Public university hospitals buy this product by tender, for neurosurgery. They need a floor-standing surgical microscope that is wheeled between theatres, stands beside the table and holds its optics over the patient for hours. The surgeon moves the head with two hands and little force, lets go, and it stays, also when the power fails. Tilt, focus and zoom must be adjustable without letting go of the head, or by foot. An assistant at the side sees the same field in stereo, and a camera records it. A failed lamp must not end an operation.

The front end is covered by a sterile drape, and every surface is wiped with disinfectant. The tender asks for at least ten years of service, so wearing parts must be replaceable on site. It is a premium product: performance and service life count before price, but the price is still compared. IEC 60601-1 applies.

The hospital's camera has a C-mount; its control unit, 225 × 128 × 75 mm, travels on the stand.

| Need | Target or limit |
|---|---|
| Volume | 100 a year |
| Parked, passes a door of | 1,000 × 2,100 mm |
| Mass | at most 350 kg |
| Reach, swivel axis to optical axis | at least 1,400 mm |
| Height travel of the head at full reach | at least 500 mm |
| Swivel of the stand | at least 270° |
| Powered tilt of the head | 130° fore and aft, ±45° sideways |
| Accessories on the head | 6.6 kg |
| Sideways push held at full reach, at the optical axis | 40 N |
| Working distance | 260 to 450 mm |
| Zoom ratio | at least 5:1 |
| Eyepiece spacing | 58 to 72 mm |
| Supply | 230 V, 700 W |
| Stability in transport | 10° slope |

## Design

**What has to float**

The surgeon must move the head with little force and it must stay put, so gravity has to disappear at every position. I estimate the bare head at 7.8 kg, and what carries it at the end of the arm at 13 kg. With 6.6 kg of accessories, about 27 kg hangs far from the stand. The reach of 1,400 mm needs two long links: a column that tilts and an arm that lifts.

A spring arm would be lighter. But its torque has to follow the cosine of the angle, and it needs resetting for every accessory. The column would need a second spring, because its load moves too. I choose a counterweight.

Hung straight on the arm's tail, the weight would balance the arm but add to the load on the tilting column. So I carry it down through a parallelogram: column 780 mm above its pivot and 340 below, arm 790 in front and 335 behind, a rear rod parallel to the column and a lower link parallel to the arm. The ratios, 0.436 and 0.424, are nearly equal, so head, pivot and weight stay almost on one line. The price is mass: 21 kg in front needs 21 × 790/335 = 50 kg behind.

There is a second gain. The balanced linkage acts close to the column's pivot, 136 mm in front of the swivel axis, wherever the head is. The head hangs 162 mm ahead of the arm's end, which shifts this point forward by less than 30 mm. The castors' pivots form a square whose sides lie 256 mm out, and a wheel can trail 30 mm inward. Even if the whole stand acted there, 256 − 30 − 166 = 60 mm would remain.

**Balance and its lock**

Steel discs of 0.9 kg set the coarse balance. A disc replaces a light spacer ring and is worth 0.36 kg at the head. There are twelve places on each side; six discs suit the bare head and 24 the full load. Between discs, a motor moves 5.1 kg along the lower link by 66 mm, worth 5.1 × 66/790 = 0.43 kg, so no gap is left between steps. Its screw, Tr16 × 4, locks itself.

The column's tilt and the arm's lift each have two 36 N m permanent-magnet brakes, closed without current. The arm's pair sits at the column's foot and acts through the rod, so the arm stays light. They don't hold a full change of accessories far out: 6.6 × 9.81 × 1.26 = 82 N m against 72. Larger brakes would widen the yoke. Instead, a Ø12 bolt pins both axes with the stand parked, and accessories are changed only then. Its shear from the arm alone is about 6.6 × 9.81 × 0.79/0.075 = 680 N, or 6 MPa. Nothing senses whether the bolt is in. That depends on the user, and it is a weak spot: without the bolt, the arm can drop. So the tilt needs larger brakes after all, which hold the 82 N m with a margin, and a wider yoke and more current for them. The swivel's type doesn't fit there as it is: its radius is 60 mm, and the tilt's stop rings begin 58 mm from the axis. Stops, hub and cheeks have to be laid out anew around the brakes.

**Frame and swivel**

Arm, column and rods are stainless tube, notched, TIG welded and polished: they are handled and wiped, and 100 a year doesn't pay for castings. Bearing seats are bored after welding, because the frames pull. The arm has two tubes Ø50 × 1.5. Its weakest section is where the tail tubes, Ø32 × 3, meet the hub: 269 N × 0.79 m × 307/335 = 195 N m on 3,630 mm³ gives 54 MPa, about a quarter of yield.

Levelling rods and a crank keep the arm's tip upright. Yoke and tip are welded from milled aluminium cheeks and a front plate. The chassis is sand-cast iron, with 2° of draft and a machined top, because mass is welcome down there. Four castors rated at 150 kg carry it. On an uneven floor two opposite ones can take nearly all, 135 kg each, and one of them more when the mass lies off-centre. That load must be worked out, and stronger castors chosen if it exceeds 150 kg.

The swivel runs on two taper roller bearings, back to back, under a 72 N m brake. Supplies, lamps and main board sit on the turntable, so no internal cable crosses this axis and stops at ±150° are enough. The drum's covers are moulded in PC-ABS. At this volume their moulds are the dearest tools, so the parting direction is slanted until vents and edges need no slides. Small ducts and grips are sintered in PA12, without tools.

**Tilting the head**

Below the tip the hanger turns on two angular contact bearings with a 9 N m brake. A star knob on the shaft's top catches it if the nut works loose. At the root of a handgrip, 203 mm from the axis, the brake holds 44 N; at the assistant's eyepieces, further out, less.

Both tilts use the same drive: a flat 32 mN m servo, a 10:48 belt and a 100:1 strain wave gear. That is 0.032 × 480 = 15.4 N m before losses, so 10 N m needs 65 % efficiency. At 30°/s the motor turns at 2,400 rpm. The gear too is rated at 10 N m. With 14.4 kg of head and accessories, the common centre of mass must therefore stay within 10/(14.4 × 9.81) = 71 mm of the side-tilt axis. The other axis also turns the carrier, which shifts that limit. Accessories have to be placed accordingly. A brake of 0.32 N m on the gear's input holds 32 N m at the joint.

**Light and sight**

A fixed front doublet and a lens group moving 16 mm give 230 to 510 mm of working distance. Two channels, 25 mm apart, zoom from 0.4 to 2.4. Zoom and focus are built up on three ground rods and pushed into the milled head from below. Mirrors and prisms are set on a collimator and cemented; after that they can't be adjusted, so a shifted one means a return to the works.

Splitters feed camera and assistant, both from one of the two channels. A second relay would give the assistant stereo, but would double the optics that hang to one side. It is needed all the same, on its own path through objective and zoom, as the surgeon's channels lie one behind the other for the assistant; its room and weight have to be worked out. Eyepieces swing on 25 mm offsets, which sets 55 to 75 mm. Two 300 W xenon lamps, one in use and one in reserve, feed a forked fibre guide.

**Leads, assembly, service**

Fibre guide, harness and video lead run between the column's tubes and through the arm's. The harness then passes the hanger's hollow shaft, where it only twists. The fibre guide and a coiled video lead stay outside it.

Assembly goes upward: chassis and spindle, turntable, tower and electrics, yoke and rails, column with lower link, arm and rods, weights, tip, hanger, head, drum covers. Leads go in before the parts that cover them. Brakes, lamps, gears and supplies are bought units on screws. Shims set the air gaps of the large brakes when one is replaced.

**Check against the brief**

- Door: met. Parked height is 1,938 mm at the tip, and the width is 736 over the castor pods, with the mains cord off.
- Mass: met by estimate, 270 kg, to be weighed.
- Reach: met, 136 + 469 + 790 + 162 = 1,557 mm.
- Height travel: met. At full tilt, buffers limit the lift to 23° up and 22° down, which leaves 604 mm.
- Swivel: met, 300°.
- Tilt: missed, as the full travel leaves too little room for fingers at the leg. The joints themselves turn 150° and ±55° with the other axis upright. At the +30° end the observer clears the leg by only an estimated 3 mm, to be tested. In one combination the travel itself is too short: with the assistant's side raised, the observer would meet the hanger from about +8°, so the controller stops there and about 128° remain. The surgeon's binocular, folded fully back, can touch the leg near 51° of side tilt. Even upright, it is only about 15 mm from the leg at 45°. Each of these spots can trap a finger, so tilts and binocular must stop 25 mm short. To keep 130° and ±45°, fore and aft must go beyond −120° and the leg must stand further out; by how much is still open.
- Accessories: balance is close. 18 more discs and the trim add 18 × 0.36 + 0.43 = 6.9 kg, only 5 % above the need, on estimated masses. These must be weighed before the fixed counterweight is settled. Whether the tilts carry them is to be tested, as the assistant's optics already hang to one side. The 24 discs fill every place, so for each kilogram that the second relay and the leg's new position add, the fixed counterweight must grow by 790/335 = 2.4 kg.
- Push: met, 72/1.557 = 46 N.
- Working distance, zoom (6:1) and eye spacing: met by design; image quality and brightness are to be tested.
- Assistant's view: the same field, but stereo is missed, as one channel is split for both eyes.
- Supply: 13 A × 24 V and 21 A × 14 V make 606 W, which leaves 94 W for losses and the larger brakes. To be tested.
- 10° slope: not shown. At the pivot's height it shifts the linkage's load by 1,091 × tan 10° = 192 mm, against the 60 mm above. The whole stand's centre of mass must be worked out, and the castors set further out if it leaves their base.
- Ten years of service: to be tested.
- Handling: joysticks on the grips run tilt, focus and zoom, and a socket takes the foot switch. The force to move the head is to be measured.
- Lamp failure and camera: met by a second lamp, a C-mount adapter and the control unit's holder.
- Drape and wiping: a cage carries the drape; fit and resistance to disinfectant are to be tested.
- IEC 60601-1: missed, as the arm can drop without its bolt, and the gaps at leg and counterweight can trap fingers and hands. The rest of the standard is to be tested.
- Volume: the processes suit 100 a year. Price: not costed.

Two more compromises remain. With the arm raised, the counterweight passes hood, tower and camera controller with an estimated 26 to 33 mm, enough for a finger but not for a hand. A fixed guard on the push rails must keep hands out; its shape and the way to the discs are not settled yet. And there is no separate stop button: the hold-to-run controls do that work, which the risk analysis must still confirm.

None of these four changes is in the model that follows. Brakes, finger gaps and guard hold up its release, and so does the assistant's stereo.

design.py (build123d, millimetres) builds the pieces and their assembly, and ends with product, the parts list, where each made piece names the folder of its shop programs. Its other words: bodies: what moves as one, the first standing still; joins: how the copies of a body hold; joints: a tree, each at 0 in the pose drawn; stops: copies that meet at the end of a range; loops: pins that close a linkage; couples: gears, screws, belts and cables; cables: drawn only; order: each copy with the way it comes from, and how far; show: about six seconds of the product at work; planet: wheels on a carrier; yearly: how many are made in a year; spec: the ratings, loads, sizes and flows of such a product; drives: what moves each axis; tools: tool points with their payload; unit: two parts of one bought reducer or screw. Part 1 of 7:

FILE: design.py
"""Counterweighted overhead floor stand with an operating microscope: six axes, focus, zoom and balance trim."""
import math
from contextlib import contextmanager

from build123d import *


X, Y, Z = Vector(1, 0, 0), Vector(0, 1, 0), Vector(0, 0, 1)
FLIP = Rot(180, 0, 0)
CUT = Mode.SUBTRACT
UP, DOWN = (Align.CENTER, Align.CENTER, Align.MIN), (Align.CENTER, Align.CENTER, Align.MAX)


def polar(r, angle, centre=(0, 0)):
    return centre[0] + r * math.cos(math.radians(angle)), centre[1] + r * math.sin(math.radians(angle))


def circle(r, count, start=0):
    return [polar(r, start + k * 360 / count) for k in range(count)]


def corners(x, y, centre=(0, 0)):
    return [(centre[0] + i * x, centre[1] + k * y) for i in (1, -1) for k in (1, -1)]


def subtended(chord, r):
    return 2 * math.degrees(math.asin(chord / 2 / r))


# Standard parts: ISO metric threads, socket screws, ball bearings (bore, outside, width).
# Every screw on a link that moves goes in with medium-strength thread locker; under covers and caps, which come off for service, they go in dry.
PITCH = {2: 0.4, 2.5: 0.45, 3: 0.5, 4: 0.7, 5: 0.8, 6: 1, 8: 1.25, 10: 1.5, 20: 2.5, 24: 3}
CLEAR = {2: 2.4, 2.5: 2.9, 3: 3.4, 4: 4.5, 5: 5.5, 6: 6.6, 8: 9, 10: 11}
CAP_HEAD = {2: 3.8, 2.5: 4.5, 3: 5.5, 4: 7, 5: 8.5, 6: 10, 8: 13, 10: 16}
CAP_KEY = {2: 1.5, 2.5: 2, 3: 2.5, 4: 3, 5: 4, 6: 5, 8: 6, 10: 8}
BUTTON_HEAD = {3: 5.7, 4: 7.6, 5: 9.5, 6: 10.5, 8: 14}
SMALL_KEY = {3: 2, 4: 2.5, 5: 3, 6: 4, 8: 5, 10: 6}
SUNK_HEAD = 2.24
BEARINGS = {6804: (20, 32, 7), 6902: (15, 28, 7), 6206: (30, 62, 16), 7004: (20, 42, 12)}
LEAD_IN, SLIP, PUSH_FIT, SHIM = 0.5, 0.02, 0.04, 1  # chamfer of seats and shaft ends; play of spigots, and of shafts that are pushed through; shim rings
BEARING_FIT, PRESS = 0.01, 0.02  # interference of a ball bearing or a dowel in its seat, and of pegs, bushes and cups on each side
SPACER_OVER, SPACER_WALL, CLAMP_GAP = 5, 2.3, 0.8  # tubes between inner rings, so that no nut or screw pulls through the balls; a shaft ends this short of what its screws clamp
CLAMP_H, CLAMP_LANE = 10, 6  # cable clamps: their height, and from the screw to a lead

# Chassis and castor pods
BASE_TURN = -4.5  # the castor square against the tower
CHASSIS_TOP, CHASSIS_BOTTOM, CHASSIS_R, CHASSIS_FOOT_R = 128, 42, 320, 292
CHASSIS_DECK, CHASSIS_POCKET_R, CHASSIS_BOSS_R, CHASSIS_HUB_DROP, CHASSIS_RIB, CHASSIS_DRAFT = 12, 278, 104, 16, 22, 2
POD_AT, POD_R, POD_WALL, POD_BOTTOM, POD_FLARE, OUTRIGGER_T, OUTRIGGER_EDGE = 362, 91, 3, 34, 1.5, 10, 3
POD_ANGLES, LEVER_POSES, LEVER_RANGE = (315, 45, 135, 225), (0, -45, 0, -45), 45
OUTRIGGER_SCREWS = [(-98, 48), (-98, -48), (-172, 0)]
SKIRT_SCREWS, SKIRT_LUG = circle(80, 3), 3
WHEEL_D, WHEEL_W, CASTOR_TRAIL, CASTOR_CROWN, LOCK_SPINDLE_TOP, STEM_PITCH = 100, 30, 30, 104, 156, 1.5
STEM_NUT, LOCK_HEXAGON = (30, 10), 8.5  # across flats
LEVER_LENGTH, LEVER_HUB, LEVER_TOP = 72, 24, 160
POD_TOP = CHASSIS_TOP + OUTRIGGER_T

# Axis 1: spindle, taper roller bearings 30216 and brake
SWIVEL_RANGE, SWIVEL_STOP_R, SWIVEL_STOP_AT, STOP_PIN = 150, 150, 135, 12
SPINDLE_D, SPINDLE_BORE, SPINDLE_PILOT, SPINDLE_SHOULDER, SPINDLE_FLANGE, SPINDLE_FLANGE_TOP, SPINDLE_TOP = 80, 44, 100, 110, 168, 142, 274
SEAL_W, SEAL_LEAD_IN = 12, 3  # shaft seal DIN 3760 A 110 x 140 x 12: it sits in the cups' bore, and its lip slides over this chamfer onto the spindle's shoulder
SPINDLE_SCREWS = circle(68, 6)
TAPER_LOW, TAPER_HIGH = 160, 254  # the backs of the two cones; taper roller bearing 30216 to ISO 355:
TAPER_BORE = 80  # bore
TAPER_OD = 140  # outside diameter
TAPER_T = 28.25  # width in all, back to back
TAPER_B = 26  # width of the inner ring
TAPER_CW = 22  # width of the outer ring
TAPER_RI = 2.5  # inner ring: corner radius at the back, smallest
TAPER_RO = 2.0  # outer ring: corner radius at the back, smallest
TAPER_ROLLER = 14.1  # roller diameter, middle
TAPER_N = 21  # rollers
TAPER_ANGLE = 15.996  # outer raceway from the axis
TAPER_LEAN = 14.195  # roller axis from the shaft's axis
TAPER_APEX = -202.961  # height where the cones meet
TAPER_S = 224.28  # from there to the roller's middle
TABLE_Z, TABLE_T, TABLE_R = 144, 15, 321.5
TABLE_TOP = TABLE_Z + TABLE_T
HOUSING_D, HOUSING_PILOT, HOUSING_TOP, LID_T = 190, 148, 295, 6
HOUSING_SCREWS, LID_SCREWS = circle(85, 8), circle(85, 4)
# Permanent-magnet brakes by torque in N m: flange, bolt circle, screw, body, bore, length under the flange, circle of the driving pins
BRAKES = {72: (150, 137, 6, 120, 62, 28, 62), 36: (125, 112, 6, 100, 52, 22, 82), 9: (80, 72, 4, 60, 22, 22, 0)}
BRAKE_FLANGE_T, ARMATURE_T, AIR_GAP, DRIVING_PIN = 3, 6, 0.3, 6
PIN_SLOT = (2, 7)  # radial slots for an armature's three pins, which centre and drive it without backlash however their spacing strays: travel and depth

# Tower, in (y, z)
TOWER_HALF, TOWER_T, TOWER_BEND, TOWER_LEAN, TOWER_FRONT, TOWER_BACK, TOWER_TOP = 97.5, 3, 6, 5.3, -322, -129, 1006
TOWER_FRONT_H, TOWER_BACK_Z, EDGE_TRIM, EDGE_TRIM_Z = 460, (250, 470), (4, 1.5), (402, 940)
TOWER_FLANGE = 40  # the left wall is welded to it, as a deep channel would hit the brake's ram
TOWER_WALL = [(TOWER_BACK, TABLE_TOP), (TOWER_BACK, TOWER_TOP, 4), (-215, TOWER_TOP, 20), (-345, 790, 20)]
FOOT_W, FOOT_T, FOOT_Y, FOOT_SCREWS = 30, 6, (-305, -135), (-285, -220, -155)
SIDE_PLATE, SIDE_PLATE_AT, SOCKET_HOLE = (42, 86, 1.5), (-299, 564), 12.5
RAIL_BOLTS, RAIL_SCREW = [(-315, 788), (-190, 992)], 10

# Drum covers
DRUM_R, DRUM_Z, DRUM_TOP, DRUM_EDGE, DRUM_WALL, HOOD_Y, HOOD_RISE, GRILLE_T = 325, 142, 400, 22, 3, 128, 18, 5
GRILLE_HALF, GRILLE_RIM = 253, 2  # its ends are blunt, and its outer slots follow the hood's crown under this rim
VENTS, VENT_FIRST, VENT_STEP, VENT_W, VENT_R, VENT_Z = 22, -69.5, 2.6, 5.5, 2.5, (165, 208)
COVER_PULL, HOOD_PULL = (-25, 35), (90, 45)  # the covers leave their moulds at this bearing and rise
EXHAUSTS, EXHAUST_FIRST, EXHAUST_STEP, EXHAUST_W, DUCT, DUCT_FLANGE = 8, 5.3, 1.9, 7, (84, 2), 3  # behind each lamp
COVER_SCREWS, HOOD_SCREWS, COVER_SCREW_Z = (-45, 0, 20), (40, 90, 140), 151
INLET_ANGLE, INLET_R, INLET_Z, INLET_WINDOW, INLET_CUT = 12, 314, 225, (56, 84), (28, 48)
BRACKET_T, BRACKET_W, BRACKET_H, BRACKET_FOOT = 3, 64, 116, 36
BRACKET_SCREWS = [(-24, 20), (-24, -20)]
CCU_SIZE, CCU_AT, CCU_TURN, HOLDER_H, HOLDER_PAD, HOLDER_SCREWS = (225, 128, 75), (260, -15), -90, 43, 2, corners(45, 26)
HOLDER_HALF, CCU_SCREWS, CCU_POST = (72, 48), corners(28, 28), (13, 4)  # four posts, diameter and head, are screwed into the controller's base
LEAD_GROMMETS, GROMMET_D = [(150, 10), (150, -14)], 14
# A deck on six posts carries the covers' top, and keeps spills off the electrics; a foam strip on it seals their seams
TOP_DECK_R, TOP_DECK_T, TOP_DECK_Y, GASKET, GASKET_HALF, DECK_POST_D = 300, 4, HOOD_Y + 12, (20, 4), 243, 16
DECK_POSTS = [(side * x, y) for side in (1, -1) for x, y in ((128, 108), (268, -60), (135, -225))]
TOP_DECK_Z = DRUM_TOP - DRUM_WALL - GASKET[1]

# Electrics on the turntable: centre and (x, y, height)
SUPPLY_AT, SUPPLY_SIZE = (190, 100), (90, 130, 45)
BALLAST_AT, BALLAST_SIZE = (-190, -30), (110, 200, 90)
LAMPS_AT, LAMP_SIZE = [(-66, 196), (66, 196)], (110, 110, 120)
BOARD_AT, BOARD_SIZE, BOARD_T, STANDOFF_H = (185, -80), (100, 140), 1.6, 10
BOARD_SCREWS = corners(BOARD_SIZE[0] / 2 - 5, BOARD_SIZE[1] / 2 - 5)
MAIN_PLUGS = {"supply": (20, 58), "fan 1": (-28, 60), "fan 2": (-16, 60), "ballast": (-42, 42), "controller": (20, 20), "swivel": (-42, 24), "right cheek": (-42, 6), "left cheek": (-42, -10),
              "right link": (-42, -26), "left link": (-42, -42), "pedal": (32, -60), "trim": (-20, -60), "harness": (10, -58)}
FOOT_LIP, FAN, FAN_T, EARTH_STUD = 14, 80, 25, (268, 10)
JUNCTION, JUNCTION_AT = (44, 20, 16), (120, 5)

# The pantograph, in (y, z): main pivot, column, arm and the crank that keeps the tip level
PIVOT, COLUMN_ANGLE, COLUMN_L, COLUMN_FOOT_L = (-136, 1091), 67, 780, 340
ARM_RISE, ARM_L, TAIL_L = 1.5, 790, 335
CRANK_ANGLE, CRANK_L = 38, 146
# Below the lift's range the arm meets the levelling rod's eyes. At its top the weight keeps a finger's gap to hood and tower, at every tilt.
# Far forward and raised, the tail tubes land on two buffers on the cross bar, when tilt and lift together make 83 degrees
TILT_RANGE, LIFT_RANGE = (0, 60), (-22, 35)
# Both axes end on elastomer, which takes the 3 J of a run at 0.4 m/s with under 200 N m. The lift's buffers touch a little before its ends
STOP_RING, STOP_COLLAR, STOP_SPIGOT, STOP_LIP, BUFFER_LEAD = (32, 13.5, 16), (26, 7), (16, 10), (17, 1), 2  # ring: ISO 10069-1, diameter, bore and length
SHOULDER = polar(COLUMN_L, COLUMN_ANGLE, PIVOT)
KNEE = polar(-COLUMN_FOOT_L, COLUMN_ANGLE, PIVOT)
WRIST = polar(-ARM_L, -ARM_RISE, SHOULDER)
TAIL = polar(TAIL_L, -ARM_RISE, SHOULDER)
WEIGHT = polar(TAIL_L, -ARM_RISE, KNEE)
EAR, CRANK_TOP, TIP_TOP = (polar(CRANK_L, CRANK_ANGLE, p) for p in (PIVOT, SHOULDER, WRIST))

# Yoke, in (y, z)
YOKE_HALF, YOKE_IN, CHEEK_IN, CHEEK_R, CHEEK_EDGE = 108, 98, 80, 83, 8
CHEEK_FOOT = (-76, -46)  # each cheek stands on the tower's wall, so that the rail's screws don't carry the arm
YOKE_CHIN, YOKE_KNEE, YOKE_BROW = (-366, 586), (-386, 808), (-186, 1174)
FRONT_T, FRONT_KNEE_R, FRONT_SLOPE_L, FRONT_NECK, FRONT_LIP = 3, 11, 322, 2, 38
CHEEK_OUTLINE = [YOKE_CHIN, (*YOKE_KNEE, FRONT_KNEE_R), (*YOKE_BROW, CHEEK_R), (-92, 1176, 60), (-22, 1218, 26), (20, 1178, 26), (-4, 1130, 20), (-56, 1110, 20), (-50, 1052, 60), (-110, 1008, 30), (-130, 961, 30)]
CAP_D, CAP_T, CAP_STUD = 128, 6, (10, 16)
TILT_STOP_R, TRUNNION_T = 74, 7
CHEEK_LEAD, LEAD_SLOT = COLUMN_ANGLE + sum(TILT_RANGE) / 2 + 90, 12  # each brake's lead lies on its x axis, and slides in along a slot in seat and shim

# Push rails
RAIL_D, RAIL_WALL, RAIL_HALF, RAIL_Z, RAIL_BEND, RAIL_PLUG = 25, 3, 232, 1085, 50, (2, 22)
RAIL_START = YOKE_HALF + RAIL_PLUG[0]
RAIL_SIDE = [(RAIL_START, *RAIL_BOLTS[0]), (RAIL_HALF, *RAIL_BOLTS[0], RAIL_BEND), (RAIL_HALF, -145, RAIL_Z, RAIL_BEND), (RAIL_HALF, 520, RAIL_Z - 8, RAIL_BEND)]
RAIL_PATH = [*RAIL_SIDE, (0, 592, RAIL_Z - 9, 530), *((-x, *rest) for x, *rest in RAIL_SIDE[::-1])]
BRACE_RISE, BRACE_HOOK, BRACE_HOOK_R = -2, (64, 76), 55  # the brace's two bends up to the rail run into one, as the bender can't grip between them
BRACE_KNEE = polar(422, BRACE_RISE, RAIL_BOLTS[1])
BRACE_BACK = polar(BRACE_HOOK_R * sum(math.tan(math.radians(angle / 2)) for angle in BRACE_HOOK), BRACE_RISE + BRACE_HOOK[0], BRACE_KNEE)
BRACE_PATH = [(RAIL_START, *RAIL_BOLTS[1]), (RAIL_HALF, *RAIL_BOLTS[1], RAIL_BEND), *((RAIL_HALF, *p, BRACE_HOOK_R) for p in (BRACE_KNEE, BRACE_BACK)),
              (RAIL_HALF, *polar(48, BRACE_RISE + sum(BRACE_HOOK), BRACE_BACK))]

# Column: x along it from the main pivot, z across
HUB_D, HUB_HALF, CROSS_BAR_D, CROSS_BAR_WALL, CROSS_BAR_AT = 100, 76, 55, 3, 677
COLUMN_TUBE, COLUMN_TUBE_AT = (45, 2), 44
BUFFER, BUFFER_ANGLE = (24, 6), -61
FORK_T, FORK_R = 15, 27.5
LEG_AT, LEG_T, LEG_HALF, LEG_R = 60, 10, 35, 88  # the column's two legs inside the yoke
STRIP_T, STRIP_AT, STRIP_X, STRIP_SCREWS = 2, 18, (47, 656), [130 + 168 * k for k in range(4)]
STRIP_HALF = COLUMN_TUBE_AT - math.sqrt((COLUMN_TUBE[0] / 2) ** 2 - STRIP_AT ** 2)
STRIP_WINDOWS = (90, 594)

# Lower link with the balance trim: x along it from the column's foot
LINK_HUB_D, LINK_HUB_HALF, LINK_RIM_HALF = 176, LEG_AT + LEG_T + SHIM - BRAKES[36][5], LEG_AT - 5  # the hub is also the weight that balances column and arm about axis 2
LINK_AT, LINK_T, LINK_Y, LINK_END_R = 19, 10, (-76, 56), 90
# The trim's drive lies below the sweep of the rear rod. At both ends of their travel its weights leave a finger's gap (ISO 13854) to the column's leg and to the counterweight
TRIM_TRAVEL, TRIM_AT, TRIM_AXIS_Y, TRIM_SLOT_Y, SHOE, FINGER_GAP = 66, 128, -54, -32, (34, 16), 25
TRIM_Y, TRIM_T, TRIM_PLATES, TRIM_NUT_HALF = (-100, 20), 20, 2, 15
TRIM_SCREWS = [(-9, TRIM_SLOT_Y), (9, TRIM_SLOT_Y)]
TRIM_MOTOR_AT = 234
TRIM_MOTOR_SCREWS = [(TRIM_MOTOR_AT + 7, TRIM_AXIS_Y + y) for y in (21, -6)]

# The balance lock: with the stand parked, one bolt goes through the tower's left wall and the column's leg into the link's hub, and so pins axes 2 and 3.
# It is in whenever accessories or discs are changed; the 6.6 kg of a full change shear it with 750 N
LOCK_R, LOCK_D, LOCK_HOLE, LOCK_STROKE, LOCK_NOSE, LOCK_FLAT, LOCK_CLAMP = 75, 12, 13, 40, 84, 4, 20
LOCK_BUSH, LOCK_HEAD = (30, 24, 30), (28, 10)  # bush: diameter, spigot, length outside
LOCK_AT = polar(LOCK_R, COLUMN_ANGLE - 90, KNEE)

# Counterweight and rear rod
INNER_WEIGHT_D, OUTER_WEIGHT_D, WEIGHT_SPLIT, WEIGHT_HALF, WEIGHT_CAP_T, BUMPER = 195, 190, 96, 169, 4, (188, 8)
BUMPER_AT = WEIGHT_SPLIT - 2 - BUMPER[1] / 2
# The weights stay on their axle, clamped by a long nut at each end. Each outer weight is a cup for twelve balance discs of 0.9 kg, or spacer rings in their place, under a light cap.
# Discs go in and out by their finger holes, with the balance lock in. One balances 0.36 kg at the head, and the trim spans 0.42; the full payload takes 24 in all.
BALANCE_DISC, DISC_PLACES, DISCS_FITTED, STACK_SPRING = (180, 5), 12, 3, (61.5, 40.5, 0.7, 1.5)  # spring: diameter, bore, thickness, fitted height
FINGER_HOLE, FINGER_HOLES, CAP_FLUTES = 22, circle(48, 2, 90), (72, 2, 0.8)  # flutes in the cap's rim: count, radius and depth
CUP_RIM, WEIGHT_CAP_EDGE, WEIGHT_SPIGOT = WEIGHT_HALF - WEIGHT_CAP_T, 1.5, 20
STACK_FOOT = CUP_RIM - DISC_PLACES * BALANCE_DISC[1] - STACK_SPRING[3]
AXLE_D, AXLE_NECK, AXLE_HALF, AXLE_NUT, WEIGHT_STUD = 30, STACK_FOOT - 1.5, 136, (36, 60), 24  # nut: across flats and long
REAR_TUBE, REAR_FOOT_D, REAR_HEAD_D, REAR_HEAD_HALF = (28, 1.5), 80, 45, 26

# Arm, crank and levelling rods
ARM_HUB_D, ARM_HALF, ARM_TUBE, ARM_TUBE_AT, TAIL_TUBE = 55, 62, (50, 1.5), 36, (32, 3)
ARM_WINDOWS, ARM_WINDOW = (130, 660), (60, 20)  # cable slots in the tubes' undersides
TAIL_EYE_HALF = (ARM_HALF - REAR_HEAD_HALF - SHIM) / 2
CRANK_T, CRANK_R = 12, (30, 21)
CRANK_AT = ARM_HALF + SHIM
ROD_TUBE, EYE_D, EYE_HALF = (22, 1.5), 35, 10.5
# Raised, the tail tubes land on rings on two horns of the crank, between the fork's plates; lowered, their pads land on the upper rod's eye
HORN_L, HORN_R, ARM_BUFFER = 57, 14, (32, 24)
HORN_ANGLE = BUFFER_LEAD - LIFT_RANGE[1] - ARM_RISE - CRANK_ANGLE - math.degrees(math.asin((TAIL_TUBE[0] + STOP_RING[0]) / 2 / HORN_L))
EYE_OVER_TAIL = polar(CRANK_L, CRANK_ANGLE + ARM_RISE + LIFT_RANGE[0] + BUFFER_LEAD)
ROD_AT = HUB_HALF + EYE_HALF
END_CAPS = {20: (26, 6, 8, 25), 15: (21, 5, 6, 20)}  # by shaft: diameter, thickness, screw and its length

# Tip: x up its front face, y out of it, from the arm's front pivot
TIP_ANGLE, TIP_HALF, TIP_INSIDE, TIP_FRONT, TIP_WALL, TIP_BACK, TIP_EDGE, TIP_BOTTOM_Z, TIP_BROW = 60, 85, 72, 40, 6, -30, 12, 1705, 64
TIP_EAR = polar(CRANK_L, CRANK_ANGLE - TIP_ANGLE)
PANEL_AT, PANEL_D, BEZEL_D, BEZEL_T, DIMMER_AT, DIMMER_KNOB, PLUG_AT = (20, 0), 62, 70, 7, (-76, 0), (52, 20), (-92, 42)
DIMMER_FLAT, DIMMER_SCREW_Z = 1.5, 11
BROW_SCREW, TIP_CLAMP = (59, 0), (-76, 88)  # the clamp from axis 4
PANEL_BOARD, PANEL_BOARD_AT, PANEL_BOARD_SCREWS, SPACER_H = (70, 34), (0, 86), [(31, 0), (-31, 0)], 5  # from axis 4
PANEL_PLUGS = {"harness": (-12, 12), "head": (12, 12), "dimmer": (-26, -11), "brake": (0, -11), "keypad": (22, -11)}
PANEL_WINDOW, PANEL_LID_T, PANEL_LID_SCREWS = (-48, 48, 60, 110, 12), 4, corners(56, 22, (0, 86))  # the board comes out from below on its lid
BRACKET_Z, TIP_SCREWS = 1685, corners(78.5, 18, (0, 88))  # from axis 4

# Guard rail and cage for the drape
GUARD_D, GUARD_WALL, GUARD_Z, GUARD_FRONT, GUARD_REAR, GUARD_END = 28, 2, 1697, -1027, -676, 54
GUARD_HALF = TIP_HALF + GUARD_D / 2
GUARD_TOP = polar(GUARD_END, TIP_ANGLE, (GUARD_REAR, GUARD_Z))
GUARD_SCREWS = [polar(GUARD_END - 14, TIP_ANGLE, (GUARD_REAR, GUARD_Z)), (-727, GUARD_Z)]
GUARD_SLEEVE = (8, 1.2)  # keeps the screws from crushing the rail
GUARD_PLATE_Y, GUARD_PLATE_T, GUARD_BOSS, GUARD_BOSS_AT, GUARD_DISC = (-960, -914), 4, (22, 1665, 1707), 38, (100, 3)
CAGE_HALF, CAGE_TOP_D, CAGE_D, CAGE_Z, CAGE_FRONT, CAGE_REAR, CAGE_CORNER, CAGE_EYE = 101, 12, 10, 1746, -1016, -674, 70, (32, 26)
CAGE_H = TIP_TOP[1] - CAGE_Z
CAGE_SHIFT = CAGE_H / math.tan(math.radians(TIP_ANGLE))
CAGE_BARS = [(CAGE_HALF, -832), (CAGE_HALF, -920), polar(CAGE_CORNER, -57, (CAGE_HALF - CAGE_CORNER, CAGE_FRONT + CAGE_CORNER))]
POST_D = 16

# Axis 4, inside
HANG_Y, HANG_TURN, HANG_RANGE, HANG_D, HANG_STOP_R, HANG_STOP_PIN = -783, 37, 170, 80, 31, 6
BEAM_Z, BEAM_T, HANG_FLANGE_T = 1586, 37, 12
HANG_Z = BEAM_Z + BEAM_T + HANG_FLANGE_T + 1
HANG_SPACER = 3
HANG_SEATS = HANG_Z + 2 * BEARINGS[7004][2] + HANG_SPACER
NECK_D, NECK_FLATS, NECK_TOP, ARMATURE_HUB, HANG_SHAFT_TOP, KNOB_THREAD = 18, 16.5, 1710, 11, 1724, 16
HUB_CLAMP, HUB_SLIT, HUB_SCREW = 40, 1, (14, 6, -6.5)  # the armature's slit hub, and the seat of the screw that draws it onto the flats
KEY_WAY, KEY_SPOT = 8, (10, 35)  # the way to that screw, and the spot face on which it starts: diameter, and distance from the axis
HANG_BORE = 12  # the flat plug at the lower end of the head's harness passes it lengthwise
HANG_SCREWS = circle(24, 4, 45)
NECK_FOOT = TIP_BOTTOM_Z - BRAKES[9][5] - ARMATURE_HUB
HANG_THREADS = [(20, NECK_FOOT, HANG_SEATS - 1), (KNOB_THREAD, HANG_SHAFT_TOP, NECK_TOP + 2)]  # pitch 1, each with a relief at its foot

# Hanger and carrier: x toward the leg, y toward the surgeon, from axis 4
LEG_X, LEG_W, LEG_BOSS, LEG_Y, LEG_EDGE, COVER_T = 182, 38, 11, (-63, 7), 10, 2
BEAM_OUTLINE = [(-41, 41, 6), (-41, -26, 6), (22, LEG_Y[0], 6), (LEG_X, LEG_Y[0]), (LEG_X, LEG_Y[1]), (40, 41, 20)]
BEAM_SCREWS, BEAM_CLAMP, CLAMP_SPACER = [(-36, 1604), (-10, 1604)], (20, -44), 10
LEG_STRIP_Z, LEG_STRIP_HALF, LEG_STRIP_H, LEG_STRIP_SCREWS = (1376, 1623), 18, 13, (1425, 1535)
AXIS_5, AXIS_6_Z, LEG_HUB_R = (-28, 1262), 1301, 42
LEG_TOP, LEG_FOOT = BEAM_Z + BEAM_T, AXIS_5[1] - LEG_HUB_R
# Upright, the observer clears the leg over all of axis 5. With the head rolled so that it rises, the controller ends the travel toward the surgeon sooner
NOD_RANGE, ROLL_POSE, ROLL_LIMIT = (-120, 30), 4, 55
CARRIER_X, CARRIER_Z, CARRIER_FACE, CARRIER_R = 155, (1239, 1294), -66, 42
CARRIER_SCREWS, CARRIER_MOTOR_ANGLE, CARRIER_CLAMP = corners(14, 15, (-92, 1266)), -21, (146, -92)
DISC_SCREWS, CARRIER_COVER_SCREW = circle(38, 3, 95), (128, sum(CARRIER_Z) / 2)

# The tilt drive of axes 5 and 6: z from the gear's output face, the motor toward +x
GEAR_RATIO, PULLEY_TEETH, BELT_PITCH, BELT_SPAN = 100, (48, 10), 2, 70
GEAR_PILOT, GEAR_FLANGE, GEAR_SEAT, GEAR_BACK, GEAR_OUTPUT = 52, 66, 34, 38, 38
GEAR_SCREWS, OUTPUT_SCREWS = circle(29.5, 6, 30), circle(14, 6)
DRIVE_Z, BELT_Z, SERVO, MOTOR_PLATE_T = (2, 51), (42.5, 48.5), (32, 20), 2
SERVO_SCREWS, MOTOR_PLATE_SCREWS = circle(11, 3), [(-19, 15), (-19, -15), (22, 0)]
PULLEY_R = [teeth * BELT_PITCH / 2 / math.pi - 0.25 for teeth in PULLEY_TEETH]
HOLD_D, HOLD_T, HOLD_HUB, HOLD_SCREWS, HOLD_LEAD, HOLD_ROOM = 39, 14, (12, 10), circle(16.5, 3), (0, -22), 48  # the brake on the gear's input; that of axis 5 has a cap outside the leg's cover
HOLD_Z, CAP_ROOF, SERVO_LEAD = DRIVE_Z[1] + COVER_T, 2, (4, -14)
DISC_T = HOLD_T + CAP_ROOF + 0.5
LEG_POCKET, LEG_COVER_L = (118, 304, -22, 22, 9), 320
LEG_COVER_SCREWS = [(-37.5, 0), *((x, y) for x in (46, 212, 312) for y in (29, -29)), (108, 0)]
# A steel pin on each output runs in a groove round the gear, whose ends are the stops. An inductive sensor in the groove's floor sees the pin in the upright pose:
# that is the reference from which the servo counts
TILT_PIN, TILT_PIN_R, TILT_GROOVE, SENSOR = 6, 36, 5, (4, 25)
SENSOR_ANGLE = -90 - CARRIER_MOTOR_ANGLE
SENSOR_AT = polar(TILT_PIN_R, SENSOR_ANGLE)

# Head, from axis 6: z up the optical axis, y toward the surgeon
BODY_HALF, BODY_Y, BODY_Z, SPLITTER_Y, SPLITTER_TOP = 37, (-58, 83), (-98, -2), 42, 16
MOUNT_T, MOUNT_Z, MOUNT_SCREWS = 8, (-96, 22), corners(25, 12, (0, -74))
NOSE_Z, NOSE_KNEE, NOSE_FRONT, NOSE_WALL = -170, -134, 53, 2.5
OBJECTIVE_D, OBJECTIVE_Z, LENS_D = 62, -192, 56
PORT_Y, PORT_Z, PORT_D, PORT_GROOVE, GRIP_ROOT = 58, -10, 30, (27, 5, 7), (56, -74)  # groove: diameter, width, middle from the shoulder
# The leads lie in notches that are open to the front cover, so that they go in with their plugs on. By lead: side and height
NOTCH, LEAD_NOTCHES = 8, {"harness": (1, -42), "nod": (1, -54), "roll": (1, -66), "right grip": (1, -78), "left grip": (-1, -78)}
LEAD_Y, SIDE_PIN = BODY_Y[1] - NOTCH / 2, (-52, -92)
# its inside
CAVITY, CAVITY_TOP = (-32, 32, -47, 44, 10), -28
STEREO = [(12.5, 4), (-12.5, 4)]
ZOOM_LENS, LIGHT_Y, LIGHT_Z, CUBE, GLUE_GAP = (16, 4), -18, -70, 15, 0.04
LENS_BED = 0.4  # the two large lenses lie on a lip, in a bed of silicone that takes up the heat's growth
# The condenser takes the fibre's whole cone and images its face on the field lens, which draws the beam together inside the objective: nine tenths of the light get through
FIBRE_END, FIBRE_PLUG, FIBRE_LEG, CONDENSER_AT, FIELD_LENS_Z = BODY_Y[0] + 4, 14, 30, 9, -122
LIGHT_LENS, LIGHT_BORE, LIGHT_TUBE_D, LIGHT_PRISM, FIELD_TUBE_SEAT = 22, 21, 24, 20, 4
# Two guide rods are screwed to the body's roof and to the objective's mount, and so carry it. Each carriage runs in bushes on one rod, close to its lead screw,
# and a slot on another rod keeps it from turning. The steppers find their zero against the lower stops
GUIDES, FOCUS_ROD, GUIDE_D, ROD_SEAT, SLIDE_BUSH = [(26, 25), (-26, 25)], (-16, -32), 6, 3, (8, 15)
DECK_T, DECK_SCREWS, NOSE_SCREWS = 6, [(30, 45), (-30, 45), (13, -51.5), (-13, -51.5)], [(22, 34), (-22, 34), (24, -30), (-24, -30)]
DECK_PINS = [(22, -51.5), (-22, -51.5)]
ZOOM_MOTOR_AT, FOCUS_MOTOR_AT, STEPPER, DECK_LEADS = (17, 33), (0, -37), (15, 15), [(0, 36), (20, -40)]
# With these lenses the focus runs from 230 to 510 in front of the head, and the zoom from 0.4 to 2.4
ZOOM_T, ZOOM_TRAVEL, FOCUS_T, FOCUS_TRAVEL, COLLAR_T, FORK_TAB = 10, 22, 14, 16, 6, 3
FOCUS_FLOOR = NOSE_Z + 3 + DECK_T
ROD_FOOT, FOCUS_ROD_L = FOCUS_FLOOR - ROD_SEAT, 64
ZOOM_SCREW_L, FOCUS_SCREW_L = CAVITY_TOP - 1 - BODY_Z[0] + DECK_T, BODY_Z[0] - FOCUS_FLOOR - 1  # each ends 1 short of the far wall, and keeps its whole nut
HEAD_BOARD, HEAD_BOARD_Z, HEAD_BOARD_Y = 54, -61, 71
HEAD_PLUGS = {"harness": (8.7, -22), "nod": (18, -15), "roll": (18, -8), "right grip": (12, 22), "left grip": (-12, 22), "zoom 1": (-16, 14), "zoom 2": (0, 14), "focus": (16, 14)}
HEAD_BOARD_SCREWS, FRONT_SCREWS = corners(23, 23), corners(33, 44, (0, -48))

# Binoculars: z up from the foot. The light leaves the base along the lower hinge, crosses each link in a prism, and enters the bridge along the upper hinge.
# A pair of gears keeps both hinges at one angle
HINGE_Z, HINGE_R, HINGE_HALF, HINGE_BORE, HINGE_TEETH, HINGE_GEAR_T, HINGE_SWING = 26.5, 17.5, 27, 16, 37, 3, 30  # module 1; the eyepieces swing twice as far as a hinge
HINGE_SPAN, HINGE_PLAY, HINGE_PIN, HINGE_PIN_R = HINGE_TEETH, 0.3, 3, 13.5
PIVOT_D, PIVOT_T, PIVOT_DEPTH, BEAM_D, MIRROR_L, PRISM_W = 20, 5, 6, 14, 12, 14
LINK_PLATE_AT, HINGE_GEAR_BORE, TIE_D = HINGE_HALF + HINGE_GEAR_T + HINGE_PLAY, HINGE_BORE + 0.1, 8
BINO_FOOT, BINO_SCREWS, DOME_SCREWS = (29, 6), [(0, 23), (0, -23)], [(17, 0), (-17, 0)]
DOME_ROWS = [(0, 35, 41), (8, 34, 39.5), (17, 31, 36), (24, 27, 30), (28, 21, 23)]
DOME_INSIDE = [(-1, 32.6, 38.6), (8, 31.4, 36.9), (16, 28.6, 33.7), (22, 25.4, 28.8), (25.5, 20, 22)]
# Each prism housing swings about its beam, which sets the eyes 75 to 55 apart. Its knob is a grip, and turns no spindle
EYE_OFFSET, EYE_SWING, PRISM_Z, PRISM_R, PRISM_LID_T, PRISM_EDGE = 25, 53, (27, 74), (26.5, 12), 6.5, 3
PORRO_W, PORRO_PLAY, PORRO_WALL = 17.5, 0.2, 1.4  # as wide as the offset allows: they pass half the light to the very edge of the eyepieces' field of 20
PRISM_LID_SCREWS, KNOB_Z, SPINE, EYEPIECE = [polar(19.5, 60), polar(19.5, -90)], 49, (3, -24, -14), (43, 42, 30, 6)
BINO_POSES, EYE_POSES = (0, -27), (0, 40)
# The observer: the tube's end and the two mirrors; from the tube's axis to the binocular's, as a length and an angle.
OBSERVER_X, OBSERVER_RISE, OBSERVER_FOOT, CAMERA_X = (100, 123), (82, 25), 186, 82
OBSERVER_Y, OBSERVER_Z = polar(*OBSERVER_RISE, (PORT_Y, PORT_Z))
ELBOW_R, ELBOW_Z, ELBOW_EDGE, BALL_R, BALL_FLAT, ELBOW_SCREWS, ELBOW_HEADS = 23, (-11, 19), 10, 29, 19, [(14, 0), (-14, 0)], 23
# The beam is parallel as far as the camera's cube, and the video lens images it on the chip, 50 further on. Behind the cube two relay lenses, 180 of air apart,
# carry the zoom's pupil to the second binocular. With the roof prism, camera and assistant both see the field unmirrored
OBSERVER_SPLITTER, RELAY_BORE, OBSERVER_SPIGOT, SPIGOT_D, CAMERA_SEAT, CAMERA_NOSE, RELAY_DEPTH = (11, 37), 13, 14, 36, 26, 8, 21
CAMERA_SCREW_Y, CAMERA_SPOT = CAMERA_SEAT - 6, (6, 13)  # the thumb screw's thread starts on a flat: its width, and its distance from the camera's axis
# A ring on the tube turns a Pechan prism, and the assistant's image twice as far. In the middle of its travel the field lies as he faces it. From the head's side
CELL_D, CELL_Z, PECHAN, IMAGE_RING, IMAGE_TURN, IMAGE_PIN, IMAGE_SLOT = 24, (53.5, 77), (18, 16), (40, 50, 8), 45, (3, 14), 4.6  # ring: bore, diameter, width
IMAGE_PIN_SEAT, CELL_SEAL, MIRROR_SCREWS = 2.5, (20, 2), (-9, (-16, 16))  # the O-ring is the ring's friction. Two screws hold the ball's mirror while it is set: their height and angles
IMAGE_RING_Z, IMAGE_FLOOR = OBSERVER_X[0] - BODY_HALF - IMAGE_RING[2] / 2, polar(CELL_D / 2, IMAGE_TURN + subtended(IMAGE_PIN[0], CELL_D / 2) / 2)[0]

# Handgrips
GRIP_TUBE, ROSETTE, GRIP_ARM, GRIP_POSES = (36, 86), (42, 26), (20, 59), (-40, 6)
TANG, TANG_SCREWS, GRIP_SCREWS = (25, 10, 52), (-6.5, 6.5), [(8, 44), (-8, 44)]  # each grip is a sleeve on a flat bar, which is screwed into a slot of its arm
TANG_PLAY = 0.1  # on each side, for the bar's thickness as drawn; the screws close it
GRIP_AT = ROSETTE[1] + GRIP_ARM[1] - TANG[0] / 2
GRIP_LEAD_Z, GRIP_BUTTON_Z, JOYSTICK_D = 62, 84, 14  # under the fingers and the thumb
GRIP_SPIGOT, GRIP_GROOVE = (24, 20), (21, 7, 11)
GRIP_ROWS = [(4, 15, 12), (24, 21, 16), (55, 23, 18), (90, 21, 17), (108, 18, 14), (113, 13, 9)]


# ---------------------------------------------------------------- features that all pieces use

def at(x, y, z, out=Z):
    """A place on a face; its z points out of the metal."""
    return Location(Plane((x, y, z), z_dir=out))


def on(points, z, out=Z):
    return [Pos(x, y, z) * (FLIP if out.Z < 0 else Pos()) for x, y in points]


def outline(*points):
    """A face through corners (x, y); a third size rounds that corner or, if negative, chamfers it."""
    ends = []
    for before, point, after in zip(points[-1:] + points[:-1], points, points[1:] + points[:1]):
        p, size = Vector(point[:2]), point[2] if len(point) > 2 else 0
        a, b = (Vector(before[:2]) - p).normalized(), (Vector(after[:2]) - p).normalized()
        half = math.radians(a.get_angle(b)) / 2
        back = size / math.tan(half) if size > 0 else -size
        crown = p + (a + b).normalized() * (size / math.sin(half) - size) if size > 0 else None
        ends.append((p + a * back, crown, p + b * back))
    edges = []
    for (start, crown, end), following in zip(ends, ends[1:] + ends[:1]):
        if start != end:
            edges.append(Edge.make_line(start, end) if crown is None else Edge.make_three_point_arc(start, crown, end))
        if end != following[0]:
            edges.append(Edge.make_line(end, following[0]))
    face = Face(Wire(edges))
    return face if face.normal_at().Z > 0 else -face


def oblong(x0, x1, y0, y1, r=0):
    return outline((x0, y0, r), (x1, y0, r), (x1, y1, r), (x0, y1, r))


def disc(r, centre=(0, 0)):
    return Pos(*centre) * Face(Wire.make_circle(r))


def hexagon(across):
    return outline(*circle(across / math.sqrt(3), 6))


def lever(r0, r1, length):
    """Two rounds on the x axis and their tangents."""
    angle = math.degrees(math.acos((r0 - r1) / length))
    a, b, c, d = polar(r0, angle), polar(r0, -angle), polar(r1, -angle, (length, 0)), polar(r1, angle, (length, 0))
    return Face(Wire([Edge.make_three_point_arc(a, (-r0, 0), b), Edge.make_line(b, c), Edge.make_three_point_arc(c, (length + r1, 0), d), Edge.make_line(d, a)]))


def hull(*rounds):
    """Rounds (centre, radius), in anticlockwise order, and their tangents."""
    normals = []
    for (a, ra), (b, rb) in zip(rounds, rounds[1:] + rounds[:1]):
        normals.append(math.degrees(math.atan2(b[1] - a[1], b[0] - a[0]) - math.acos((ra - rb) / math.dist(a, b))))
    arcs = [Edge.make_three_point_arc(*(polar(r, start + k * ((end - start) % 360) / 2, centre) for k in range(3))) for (centre, r), start, end in zip(rounds, normals[-1:] + normals[:-1], normals)]
    return Face(Wire([edge for arc, following in zip(arcs, arcs[1:] + arcs[:1]) for edge in (arc, Edge.make_line(arc @ 1, following @ 0))]))


def eased(shape, r):
    """With its inside corners rounded, as a cutter leaves them."""
    face = shape.faces()[0]
    hollow = [v for v in face.vertices() if (face & disc(1, (v.X, v.Y))).area > 0.52 * math.pi]
    return face.fillet_2d(r, hollow) if hollow else face


def drafted(d, z0, z1, angle, mode=Mode.ADD):
    """A moulded boss or hole, d across at z0 and wider toward z1."""
    with Locations(at(0, 0, z0, Z * (z1 - z0))):
        Cone(d / 2, d / 2 + abs(z1 - z0) * math.tan(math.radians(angle)), abs(z1 - z0), align=UP, mode=mode)


def pin_groove(r, pin, start, end, play=0.4):
    """The groove in which a stop pin runs from one angle to the other."""
    short = math.degrees(play / 2 / r)
    with BuildSketch() as groove:
        SlotArc(Edge.make_three_point_arc(polar(r, start + short), polar(r, (start + end) / 2), polar(r, end - short)), pin + play)
    return groove.sketch


def slab(face, z0, z1, mode=Mode.ADD, plane=Plane.XY):
    extrude(plane.offset(z0).location * face, z1 - z0, dir=plane.z_dir, mode=mode)


def spun(*points, mode=Mode.ADD):
    """Revolves the profile (r, z) about the z axis."""
    revolve(Plane.XZ.location * outline(*points), Axis.Z, mode=mode)


def drill(places, d, depth, pointed=False):
    with Locations(*places):
        Cylinder(d / 2, depth, align=DOWN, mode=CUT)
        if pointed:
            with Locations((0, 0, -depth)):
                Cone(0, d / 2, 0.3 * d, align=DOWN, mode=CUT)


def ream(places, d, depth, pointed=False):
    """An H7 hole for a pin, a rod or a lens."""
    drill(places, d, depth + 0.5 * pointed, pointed)


def tap(places, d, depth, through=False, pitch=None):
    """Tapped holes; a blind one has three pitches of core hole beyond its thread."""
    drill(places, d, depth)
    if not through:
        drill(places, round(d - (pitch or PITCH[d]), 1), depth + 3 * (pitch or PITCH[d]))


def countersink(places, d, depth):
    drill(places, CLEAR[d], depth)
    with Locations(*places):
        Cone(d / 2, SUNK_HEAD * d / 2, (SUNK_HEAD - 1) * d / 2, align=DOWN, mode=CUT)


def counterbore(places, d, depth, sunk):
    drill(places, CLEAR[d], depth)
    drill(places, math.ceil(CAP_HEAD[d] + 0.5), sunk)


def seat(places, d, depth):
    """A fitting bore with its lead-in."""
    drill(places, d, depth)
    with Locations(*places):
        Cone(d / 2, d / 2 + LEAD_IN, LEAD_IN, align=DOWN, mode=CUT)


def ends(half):
    """The middles of the two end faces of a piece that lies about z = 0."""
    return [Pos(0, 0, half), FLIP * Pos(0, 0, half)]


def bearing_eye(d, half, number):
    """A round eye with a seat for a ball bearing in each end. The seats are bored once its frame is welded."""
    bore, outside, width = BEARINGS[number]
    shoulder = outside / 2 - (outside - bore) / 8
    spun((shoulder, -half), (d / 2, -half, -LEAD_IN), (d / 2, half, -LEAD_IN), (shoulder, half))
    seat(ends(half), outside - BEARING_FIT, width)


def sleeve(bore, d, z0, z1, edge=LEAD_IN):
    spun((bore / 2, z0, -edge if bore else 0), (d / 2, z0, -edge), (d / 2, z1, -edge), (bore / 2, z1, -edge if bore else 0))


def pivot_shaft(d, half, thread):
    sleeve(0, d - PUSH_FIT, -half, half)
    tap(ends(half), thread, 3 * thread)


def spacer_tube(number, half):
    """Between the inner rings of an eye's two bearings"""
    bore, _, width = BEARINGS[number]
    sleeve(bore + SPACER_OVER - 2 * SPACER_WALL, bore + SPACER_OVER, width - half, half - width)


def notch_start(d, hub):
    """How near to a hub's axis the points of a notched tube come."""
    return math.sqrt((hub / 2) ** 2 - (d / 2 - 1) ** 2)


def notched_tube(d, wall, length, hubs):
    """A tube along x between two hubs that stand along z, at x = 0 and at x = length."""
    with BuildSketch() as section:
        Circle(d / 2)
        Circle(d / 2 - wall, mode=CUT)
    slab(section.sketch, notch_start(d, hubs[0]), length - notch_start(d, hubs[1]), plane=Plane.YZ)
    for x, hub in zip((0, length), hubs):
        drill([Pos(x, 0, d)], hub, 2 * d)


def bent(d, wall, points):
    """Tube or rod through corners (x, y, z, bend radius)."""
    edges, last = [], Vector(points[0][:3])
    for before, point, after in zip(points, points[1:], points[2:]):
        p = Vector(point[:3])
        a, b = (Vector(before[:3]) - p).normalized(), (Vector(after[:3]) - p).normalized()
        half = math.radians(a.get_angle(b)) / 2
        start, end = p + a * (point[3] / math.tan(half)), p + b * (point[3] / math.tan(half))
        if start != last:
            edges.append(Edge.make_line(last, start))
        edges.append(Edge.make_three_point_arc(start, p + (a + b).normalized() * (point[3] / math.sin(half) - point[3]), end))
        last = end
    path = Wire([*edges, Edge.make_line(last, points[-1][:3])])
    section = Face(Wire.make_circle(d / 2), [Wire.make_circle(d / 2 - wall)] if wall else [])
    sweep(at(*points[0][:3], Vector(points[1][:3]) - Vector(points[0][:3])) * section, path)


# ---------------------------------------------------------------- standard parts

def key_socket(top, across, depth):
    slab(hexagon(across), top - depth, top, CUT)


def make_cap_screw(d, length):
    with BuildPart() as screw:
        spun((0, -length), (d / 2, -length, -0.12 * d), (d / 2, 0), (CAP_HEAD[d] / 2, 0), (CAP_HEAD[d] / 2, d, -0.1 * d), (0, d))
        key_socket(d, CAP_KEY[d], 0.55 * d)
    return screw.part


def make_countersunk_screw(d, length):
    with BuildPart() as screw:
        spun((0, -length), (d / 2, -length, -0.1 * d), (d / 2, (1 - SUNK_HEAD) * d / 2), (SUNK_HEAD * d / 2, 0), (0, 0))
        key_socket(0, SMALL_KEY[d], 0.4 * d)
    return screw.part


def make_button_screw(d, length):
    r = BUTTON_HEAD[d] / 2
    with BuildPart() as screw:
        spun((0, -length), (d / 2, -length, -0.1 * d), (d / 2, 0), (r, 0), (r, 0.15 * d), (0.65 * r, 0.55 * d, 0.3 * d), (0, 0.55 * d))
        key_socket(0.55 * d, SMALL_KEY[d], 0.35 * d)
    return screw.part


def make_set_screw(d, length):
    with BuildPart() as screw:
        sleeve(0, d, -length, 0, 0.1 * d)
        key_socket(0, d / 2, 0.6 * d)
    return screw.part


def make_tapping_screw(d, length):
    with BuildPart() as screw:
        spun((0, -length), (0.1 * d, -length), (d / 2, 0.8 * d - length), (d / 2, 0), (0.95 * d, 0), (0.95 * d, 0.83 * d, 0.4 * d), (0, 0.83 * d))
        for turn in (0, 90):
            slab(Rot(0, 0, turn) * oblong(-d / 2, d / 2, -0.1 * d, 0.1 * d), 0.4 * d, d, CUT)
    return screw.part


def make_dowel(d, length):
    with BuildPart() as pin:
        sleeve(0, d + BEARING_FIT, 0, length, 0.1 * d)
    return pin.part


def make_shim(bore, d, thickness):
    with BuildPart() as ring:
        sleeve(bore, d, 0, thickness, 0)
    return ring.part


def make_cable_bush(bore, d):
    """Slit, so that it goes round a lead whose plug has passed the hole. z = 0 is the hole's mouth."""
    with BuildPart() as bush:
        spun((bore / 2, -6), (d / 2 + 0.1, -6, -0.3), (d / 2 + 0.1, 0), (d / 2 + 0.8, 0), (d / 2 + 0.8, 1.5, 0.5), (bore / 2, 1.5))
    return bush.part


def make_cable_clamp(bore, count):
    """Its screw stands at the origin, and the leads run along x beside it."""
    lanes, h = [way * CLAMP_LANE for way in (1, -1)[:count]], CLAMP_H
    with BuildPart() as clamp:
        slab(outline((-4 if count == 1 else -CLAMP_LANE - 5, 0), (CLAMP_LANE + 5, 0), (CLAMP_LANE + 5, h, 4), (-4, h, 1) if count == 1 else (-CLAMP_LANE - 5, h, 4)), -4, 4, plane=Plane.YZ)
        drill([at(4, y, h / 2, X) for y in lanes], bore, 8)
        drill([Pos(0, 0, h)], CLEAR[3], h)
    return clamp.part

def make_inner_ring(number):
    bore, outside, width = BEARINGS[number]
    with BuildPart() as ring:
        sleeve(bore, bore + 0.32 * (outside - bore), 0, width, 0.3)
    return ring.part


def make_outer_ring(number):
    """With its balls and both seals, which lie a little below the faces."""
    bore, outside, width = BEARINGS[number]
    lip, land = (bore + 0.32 * (outside - bore)) / 2 + 0.01, (bore + 0.7 * (outside - bore)) / 2
    with BuildPart() as ring:
        spun((lip, 0.3), (land, 0.3), (land, 0), (outside / 2, 0, -0.3), (outside / 2, width, -0.3), (land, width), (land, width - 0.3), (lip, width - 0.3))
    return ring.part


# ---------------------------------------------------------------- chassis and castors

def pods(z=0):
    return [Rot(0, 0, angle) * Pos(POD_AT, 0, z) for angle in POD_ANGLES]


def chassis_casting(stock=0):
    """The iron as it leaves the sand, with stock on its top face."""
    top, deck, slope = CHASSIS_TOP + stock, CHASSIS_TOP - CHASSIS_DECK, math.tan(math.radians(CHASSIS_DRAFT))
    foot = CHASSIS_BOTTOM - CHASSIS_HUB_DROP
    with BuildSketch() as pocket:
        Circle(CHASSIS_POCKET_R)
        Circle(CHASSIS_BOSS_R, mode=CUT)
        with Locations(*pods()):
            Circle(POD_R + 26, mode=CUT)
        with PolarLocations(0, 2, POD_ANGLES[1], 180):
            Rectangle(2 * POD_AT, CHASSIS_RIB, mode=CUT)
        fillet(pocket.vertices(), 16)
    with BuildPart() as casting:
        spun((0, CHASSIS_BOTTOM), (CHASSIS_FOOT_R, CHASSIS_BOTTOM, 10), (CHASSIS_R, CHASSIS_TOP - 12, 20), (CHASSIS_R + (12 + stock) * slope, top), (0, top))
        with Locations(*pods(CHASSIS_BOTTOM)):
            Cone(POD_R + 1.5 + (CHASSIS_TOP - CHASSIS_BOTTOM) * slope, POD_R + 1.5 - stock * slope, top - CHASSIS_BOTTOM, align=UP, mode=CUT)
        drafted(2 * CHASSIS_BOSS_R - 4, foot, CHASSIS_BOTTOM, CHASSIS_DRAFT)
        with BuildPart(mode=CUT) as hollow:
            for face in pocket.faces():
                extrude(Pos(0, 0, foot) * face, deck - foot, dir=Z, taper=CHASSIS_DRAFT)
            drafted(112, deck - 4, foot, CHASSIS_DRAFT)
            fillet([edge for edge in hollow.edges() if edge.bounding_box().min.Z > deck - 5], 6)
    return casting.part


def make_chassis():
    with BuildPart() as chassis:
        add(chassis_casting())
        seat([Pos(0, 0, CHASSIS_TOP)], SPINDLE_PILOT, 5)
        tap(on(SPINDLE_SCREWS, CHASSIS_TOP), 10, 20)
        for pod in pods():
            tap(moved(pod, on(OUTRIGGER_SCREWS, CHASSIS_TOP)), 10, 20)
        ream(on([polar(SWIVEL_STOP_R, SWIVEL_STOP_AT)], CHASSIS_TOP), STOP_PIN, 17)
    return chassis.part


def make_outrigger():
    with BuildPart() as plate:
        slab(outline((POD_R, -POD_R, POD_R), (POD_R, POD_R, POD_R), (-90, POD_R, 30), (-190, 20, 10), (-190, -20, 10), (-90, -POD_R, 30)), 0, OUTRIGGER_T)
        fillet(plate.edges().group_by(Axis.Z)[-1], OUTRIGGER_EDGE)
        tap([Pos(0, 0, OUTRIGGER_T)], 20, OUTRIGGER_T, through=True, pitch=STEM_PITCH)  # for the castor's stem
        countersink(on(OUTRIGGER_SCREWS, OUTRIGGER_T), 10, OUTRIGGER_T)
        tap(on(SKIRT_SCREWS, 0, -Z), 3, OUTRIGGER_T, through=True)
    return plate.part


def make_pod_skirt():
    height = CHASSIS_TOP - POD_BOTTOM
    with BuildPart() as skirt:
        spun((POD_R + POD_FLARE - POD_WALL, -height), (POD_R + POD_FLARE, -height), (POD_R, 0, 1), (POD_R - 20, 0), (POD_R - 20, -SKIRT_LUG), (POD_R - POD_WALL, -SKIRT_LUG, 1.5))
        drill(on(SKIRT_SCREWS, 0), CLEAR[3], SKIRT_LUG)
    return skirt.part


def make_castor_stem():
    with BuildPart() as stem:
        spun((5.05, CASTOR_CROWN + 2), (12, CASTOR_CROWN + 2), (12, CASTOR_CROWN + 12), (10, CASTOR_CROWN + 12), (10, POD_TOP), (5.05, POD_TOP))
    return stem.part


def make_castor_nut():
    """Jammed against the outrigger: it locks the stem, and doubles the thread that carries it."""
    with BuildPart() as nut:
        slab(hexagon(STEM_NUT[0]), -STEM_NUT[1], 0)
        drill([Pos()], 20, STEM_NUT[1])
    return nut.part


def make_castor_fork():
    with BuildPart() as fork:
        sleeve(24.1, 60, CASTOR_CROWN, CASTOR_CROWN + 11.9, 2)
        leg = outline((-22, CASTOR_CROWN + 1), (22, CASTOR_CROWN + 1), (6 - CASTOR_TRAIL, WHEEL_D / 2 - 14, 8), (-14 - CASTOR_TRAIL, WHEEL_D / 2 - 14, 8))
        for y in (WHEEL_W / 2 + 0.5, -WHEEL_W / 2 - 4.5):
            slab(leg, y, y + 4, plane=Plane.XZ)
        slab(disc(5, (-CASTOR_TRAIL, WHEEL_D / 2)), -WHEEL_W / 2 - 6, WHEEL_W / 2 + 6, plane=Plane.XZ)
    return fork.part


def make_castor_wheel():
    with BuildPart() as wheel:
        revolve(outline((5.05 - CASTOR_TRAIL, -WHEEL_W / 2), (WHEEL_D / 2 - CASTOR_TRAIL, -WHEEL_W / 2, 8), (WHEEL_D / 2 - CASTOR_TRAIL, WHEEL_W / 2, 8), (5.05 - CASTOR_TRAIL, WHEEL_W / 2)).moved(Pos(0, 0, WHEEL_D / 2)),
                Axis((-CASTOR_TRAIL, 0, WHEEL_D / 2), Y))
    return wheel.part


def make_castor_lock():
    with BuildPart() as spindle:
        sleeve(0, 10, CASTOR_CROWN + 2, LOCK_SPINDLE_TOP)
        sleeve(0, 20, CASTOR_CROWN - 2, CASTOR_CROWN + 2, 0)
        slab(disc(6) - hexagon(LOCK_HEXAGON), POD_TOP + 1, LOCK_SPINDLE_TOP, CUT)
        drill([Pos(0, 0, LOCK_SPINDLE_TOP)], 4, 12)
    return spindle.part


def make_lock_lever():
    with BuildPart() as handle:
        slab(lever(LEVER_HUB / 2, 3, LEVER_LENGTH), POD_TOP + 1, LEVER_TOP)
        slab(outline((12, LEVER_TOP), (LEVER_LENGTH + 4, LEVER_TOP - 9), (LEVER_LENGTH + 4, LEVER_TOP)), -LEVER_HUB, LEVER_HUB, CUT, Plane.XZ)
        slab(hexagon(LOCK_HEXAGON + 0.3), POD_TOP, LOCK_SPINDLE_TOP, CUT)
        drill([Pos(0, 0, LEVER_TOP)], CLEAR[4], 5)
    return handle.part


# ---------------------------------------------------------------- axis 1

def brake_screws(size):
    return circle(BRAKES[size][1] / 2, 4, 45)


def driving_pins(size):
    return circle(BRAKES[size][6] / 2, 3)


def pin_slots(size, face):
    travel, depth = PIN_SLOT
    slot = Pos((BRAKES[size][6] - travel) / 2, 0) * lever(DRIVING_PIN / 2, DRIVING_PIN / 2, travel)
    for place in PolarLocations(0, len(driving_pins(size))):
        slab(place * slot, -depth, 0, CUT, Plane(face))


def lead_slot(reach, r=0):
    return outline((0, -LEAD_SLOT / 2), (reach, -LEAD_SLOT / 2, r), (reach, LEAD_SLOT / 2, r), (0, LEAD_SLOT / 2))


def make_brake_magnet(size):
    """Closed without current. z = 0 is the armature's back."""
    flange, _, screw, body, bore, length, _ = BRAKES[size]
    with BuildPart() as magnet:
        spun((bore / 2, ARMATURE_T), (body / 2 - SLIP, ARMATURE_T, -0.5), (body / 2 - SLIP, length), (flange / 2, length), (flange / 2, length + BRAKE_FLANGE_T), (bore / 2, length + BRAKE_FLANGE_T))
        drill(on(brake_screws(size), length + BRAKE_FLANGE_T), CLEAR[screw], BRAKE_FLANGE_T)
    return magnet.part


def make_brake_armature(size):
    """Drawn closed: the plate lies on the magnet. Current lets its diaphragm spring draw it back across the air gap."""
    _, _, _, body, bore, _, pins = BRAKES[size]
    with BuildPart() as armature:
        if pins:
            sleeve(pins - 16 if size == 72 else bore + 4, body - 1, 0, ARMATURE_T, 0)
            with Locations(*driving_pins(size)):
                Cylinder((DRIVING_PIN - BEARING_FIT) / 2, 6, align=DOWN)
            chamfer(armature.edges().group_by(Axis.Z)[0], LEAD_IN)
        else:  # the small one has a clamping hub, drawn shut on a shaft with two flats
            spun((0, -ARMATURE_HUB), (HUB_CLAMP / 2, -ARMATURE_HUB), (HUB_CLAMP / 2, 0), (body / 2 - 0.5, 0), (body / 2 - 0.5, ARMATURE_T), (0, ARMATURE_T))
            slab(disc(NECK_D / 2) & oblong(-NECK_D, NECK_D, -NECK_FLATS / 2, NECK_FLATS / 2), -ARMATURE_HUB, ARMATURE_T, CUT)
            slab(oblong(0, HUB_CLAMP, -HUB_SLIT / 2, HUB_SLIT / 2), -ARMATURE_HUB, -1, CUT)
            slab(oblong(-NECK_D / 2 + 2, HUB_CLAMP, -HUB_CLAMP, HUB_CLAMP), -1 - HUB_SLIT, -1, CUT)
            x, y, z = HUB_SCREW
            counterbore([at(x, HUB_CLAMP / 2, z, Y)], 4, HUB_CLAMP / 2, HUB_CLAMP / 2 - y)
            drill([at(x, 0, z, Y)], 4, HUB_CLAMP / 2)
        slab(disc(body / 2) - disc(max(pins, bore) / 2 + 4), 1, 1 + AIR_GAP, CUT)
    return armature.part


def make_brake_shim():
    """Chosen from 0.5 to 1.5 as the welded frame measures: it takes up the bearings' end play and sets the air gap"""
    with BuildPart() as ring:
        sleeve(BRAKES[36][3] + 0.5, BRAKES[36][0], 0, SHIM, 0)
        slab(lead_slot(BRAKES[36][0]), 0, SHIM, CUT)
        drill(on(brake_screws(36), SHIM), CLEAR[6], SHIM)
    return ring.part


def make_swivel_shim():
    """Chosen from 0.3 to 2 as bearing, housing and lid measure: it sets the air gap"""
    with BuildPart() as ring:
        sleeve(BRAKES[72][3] + 0.5, BRAKES[72][0], 0, SHIM, 0)
        drill(on(brake_screws(72), SHIM), CLEAR[6], SHIM)
    return ring.part
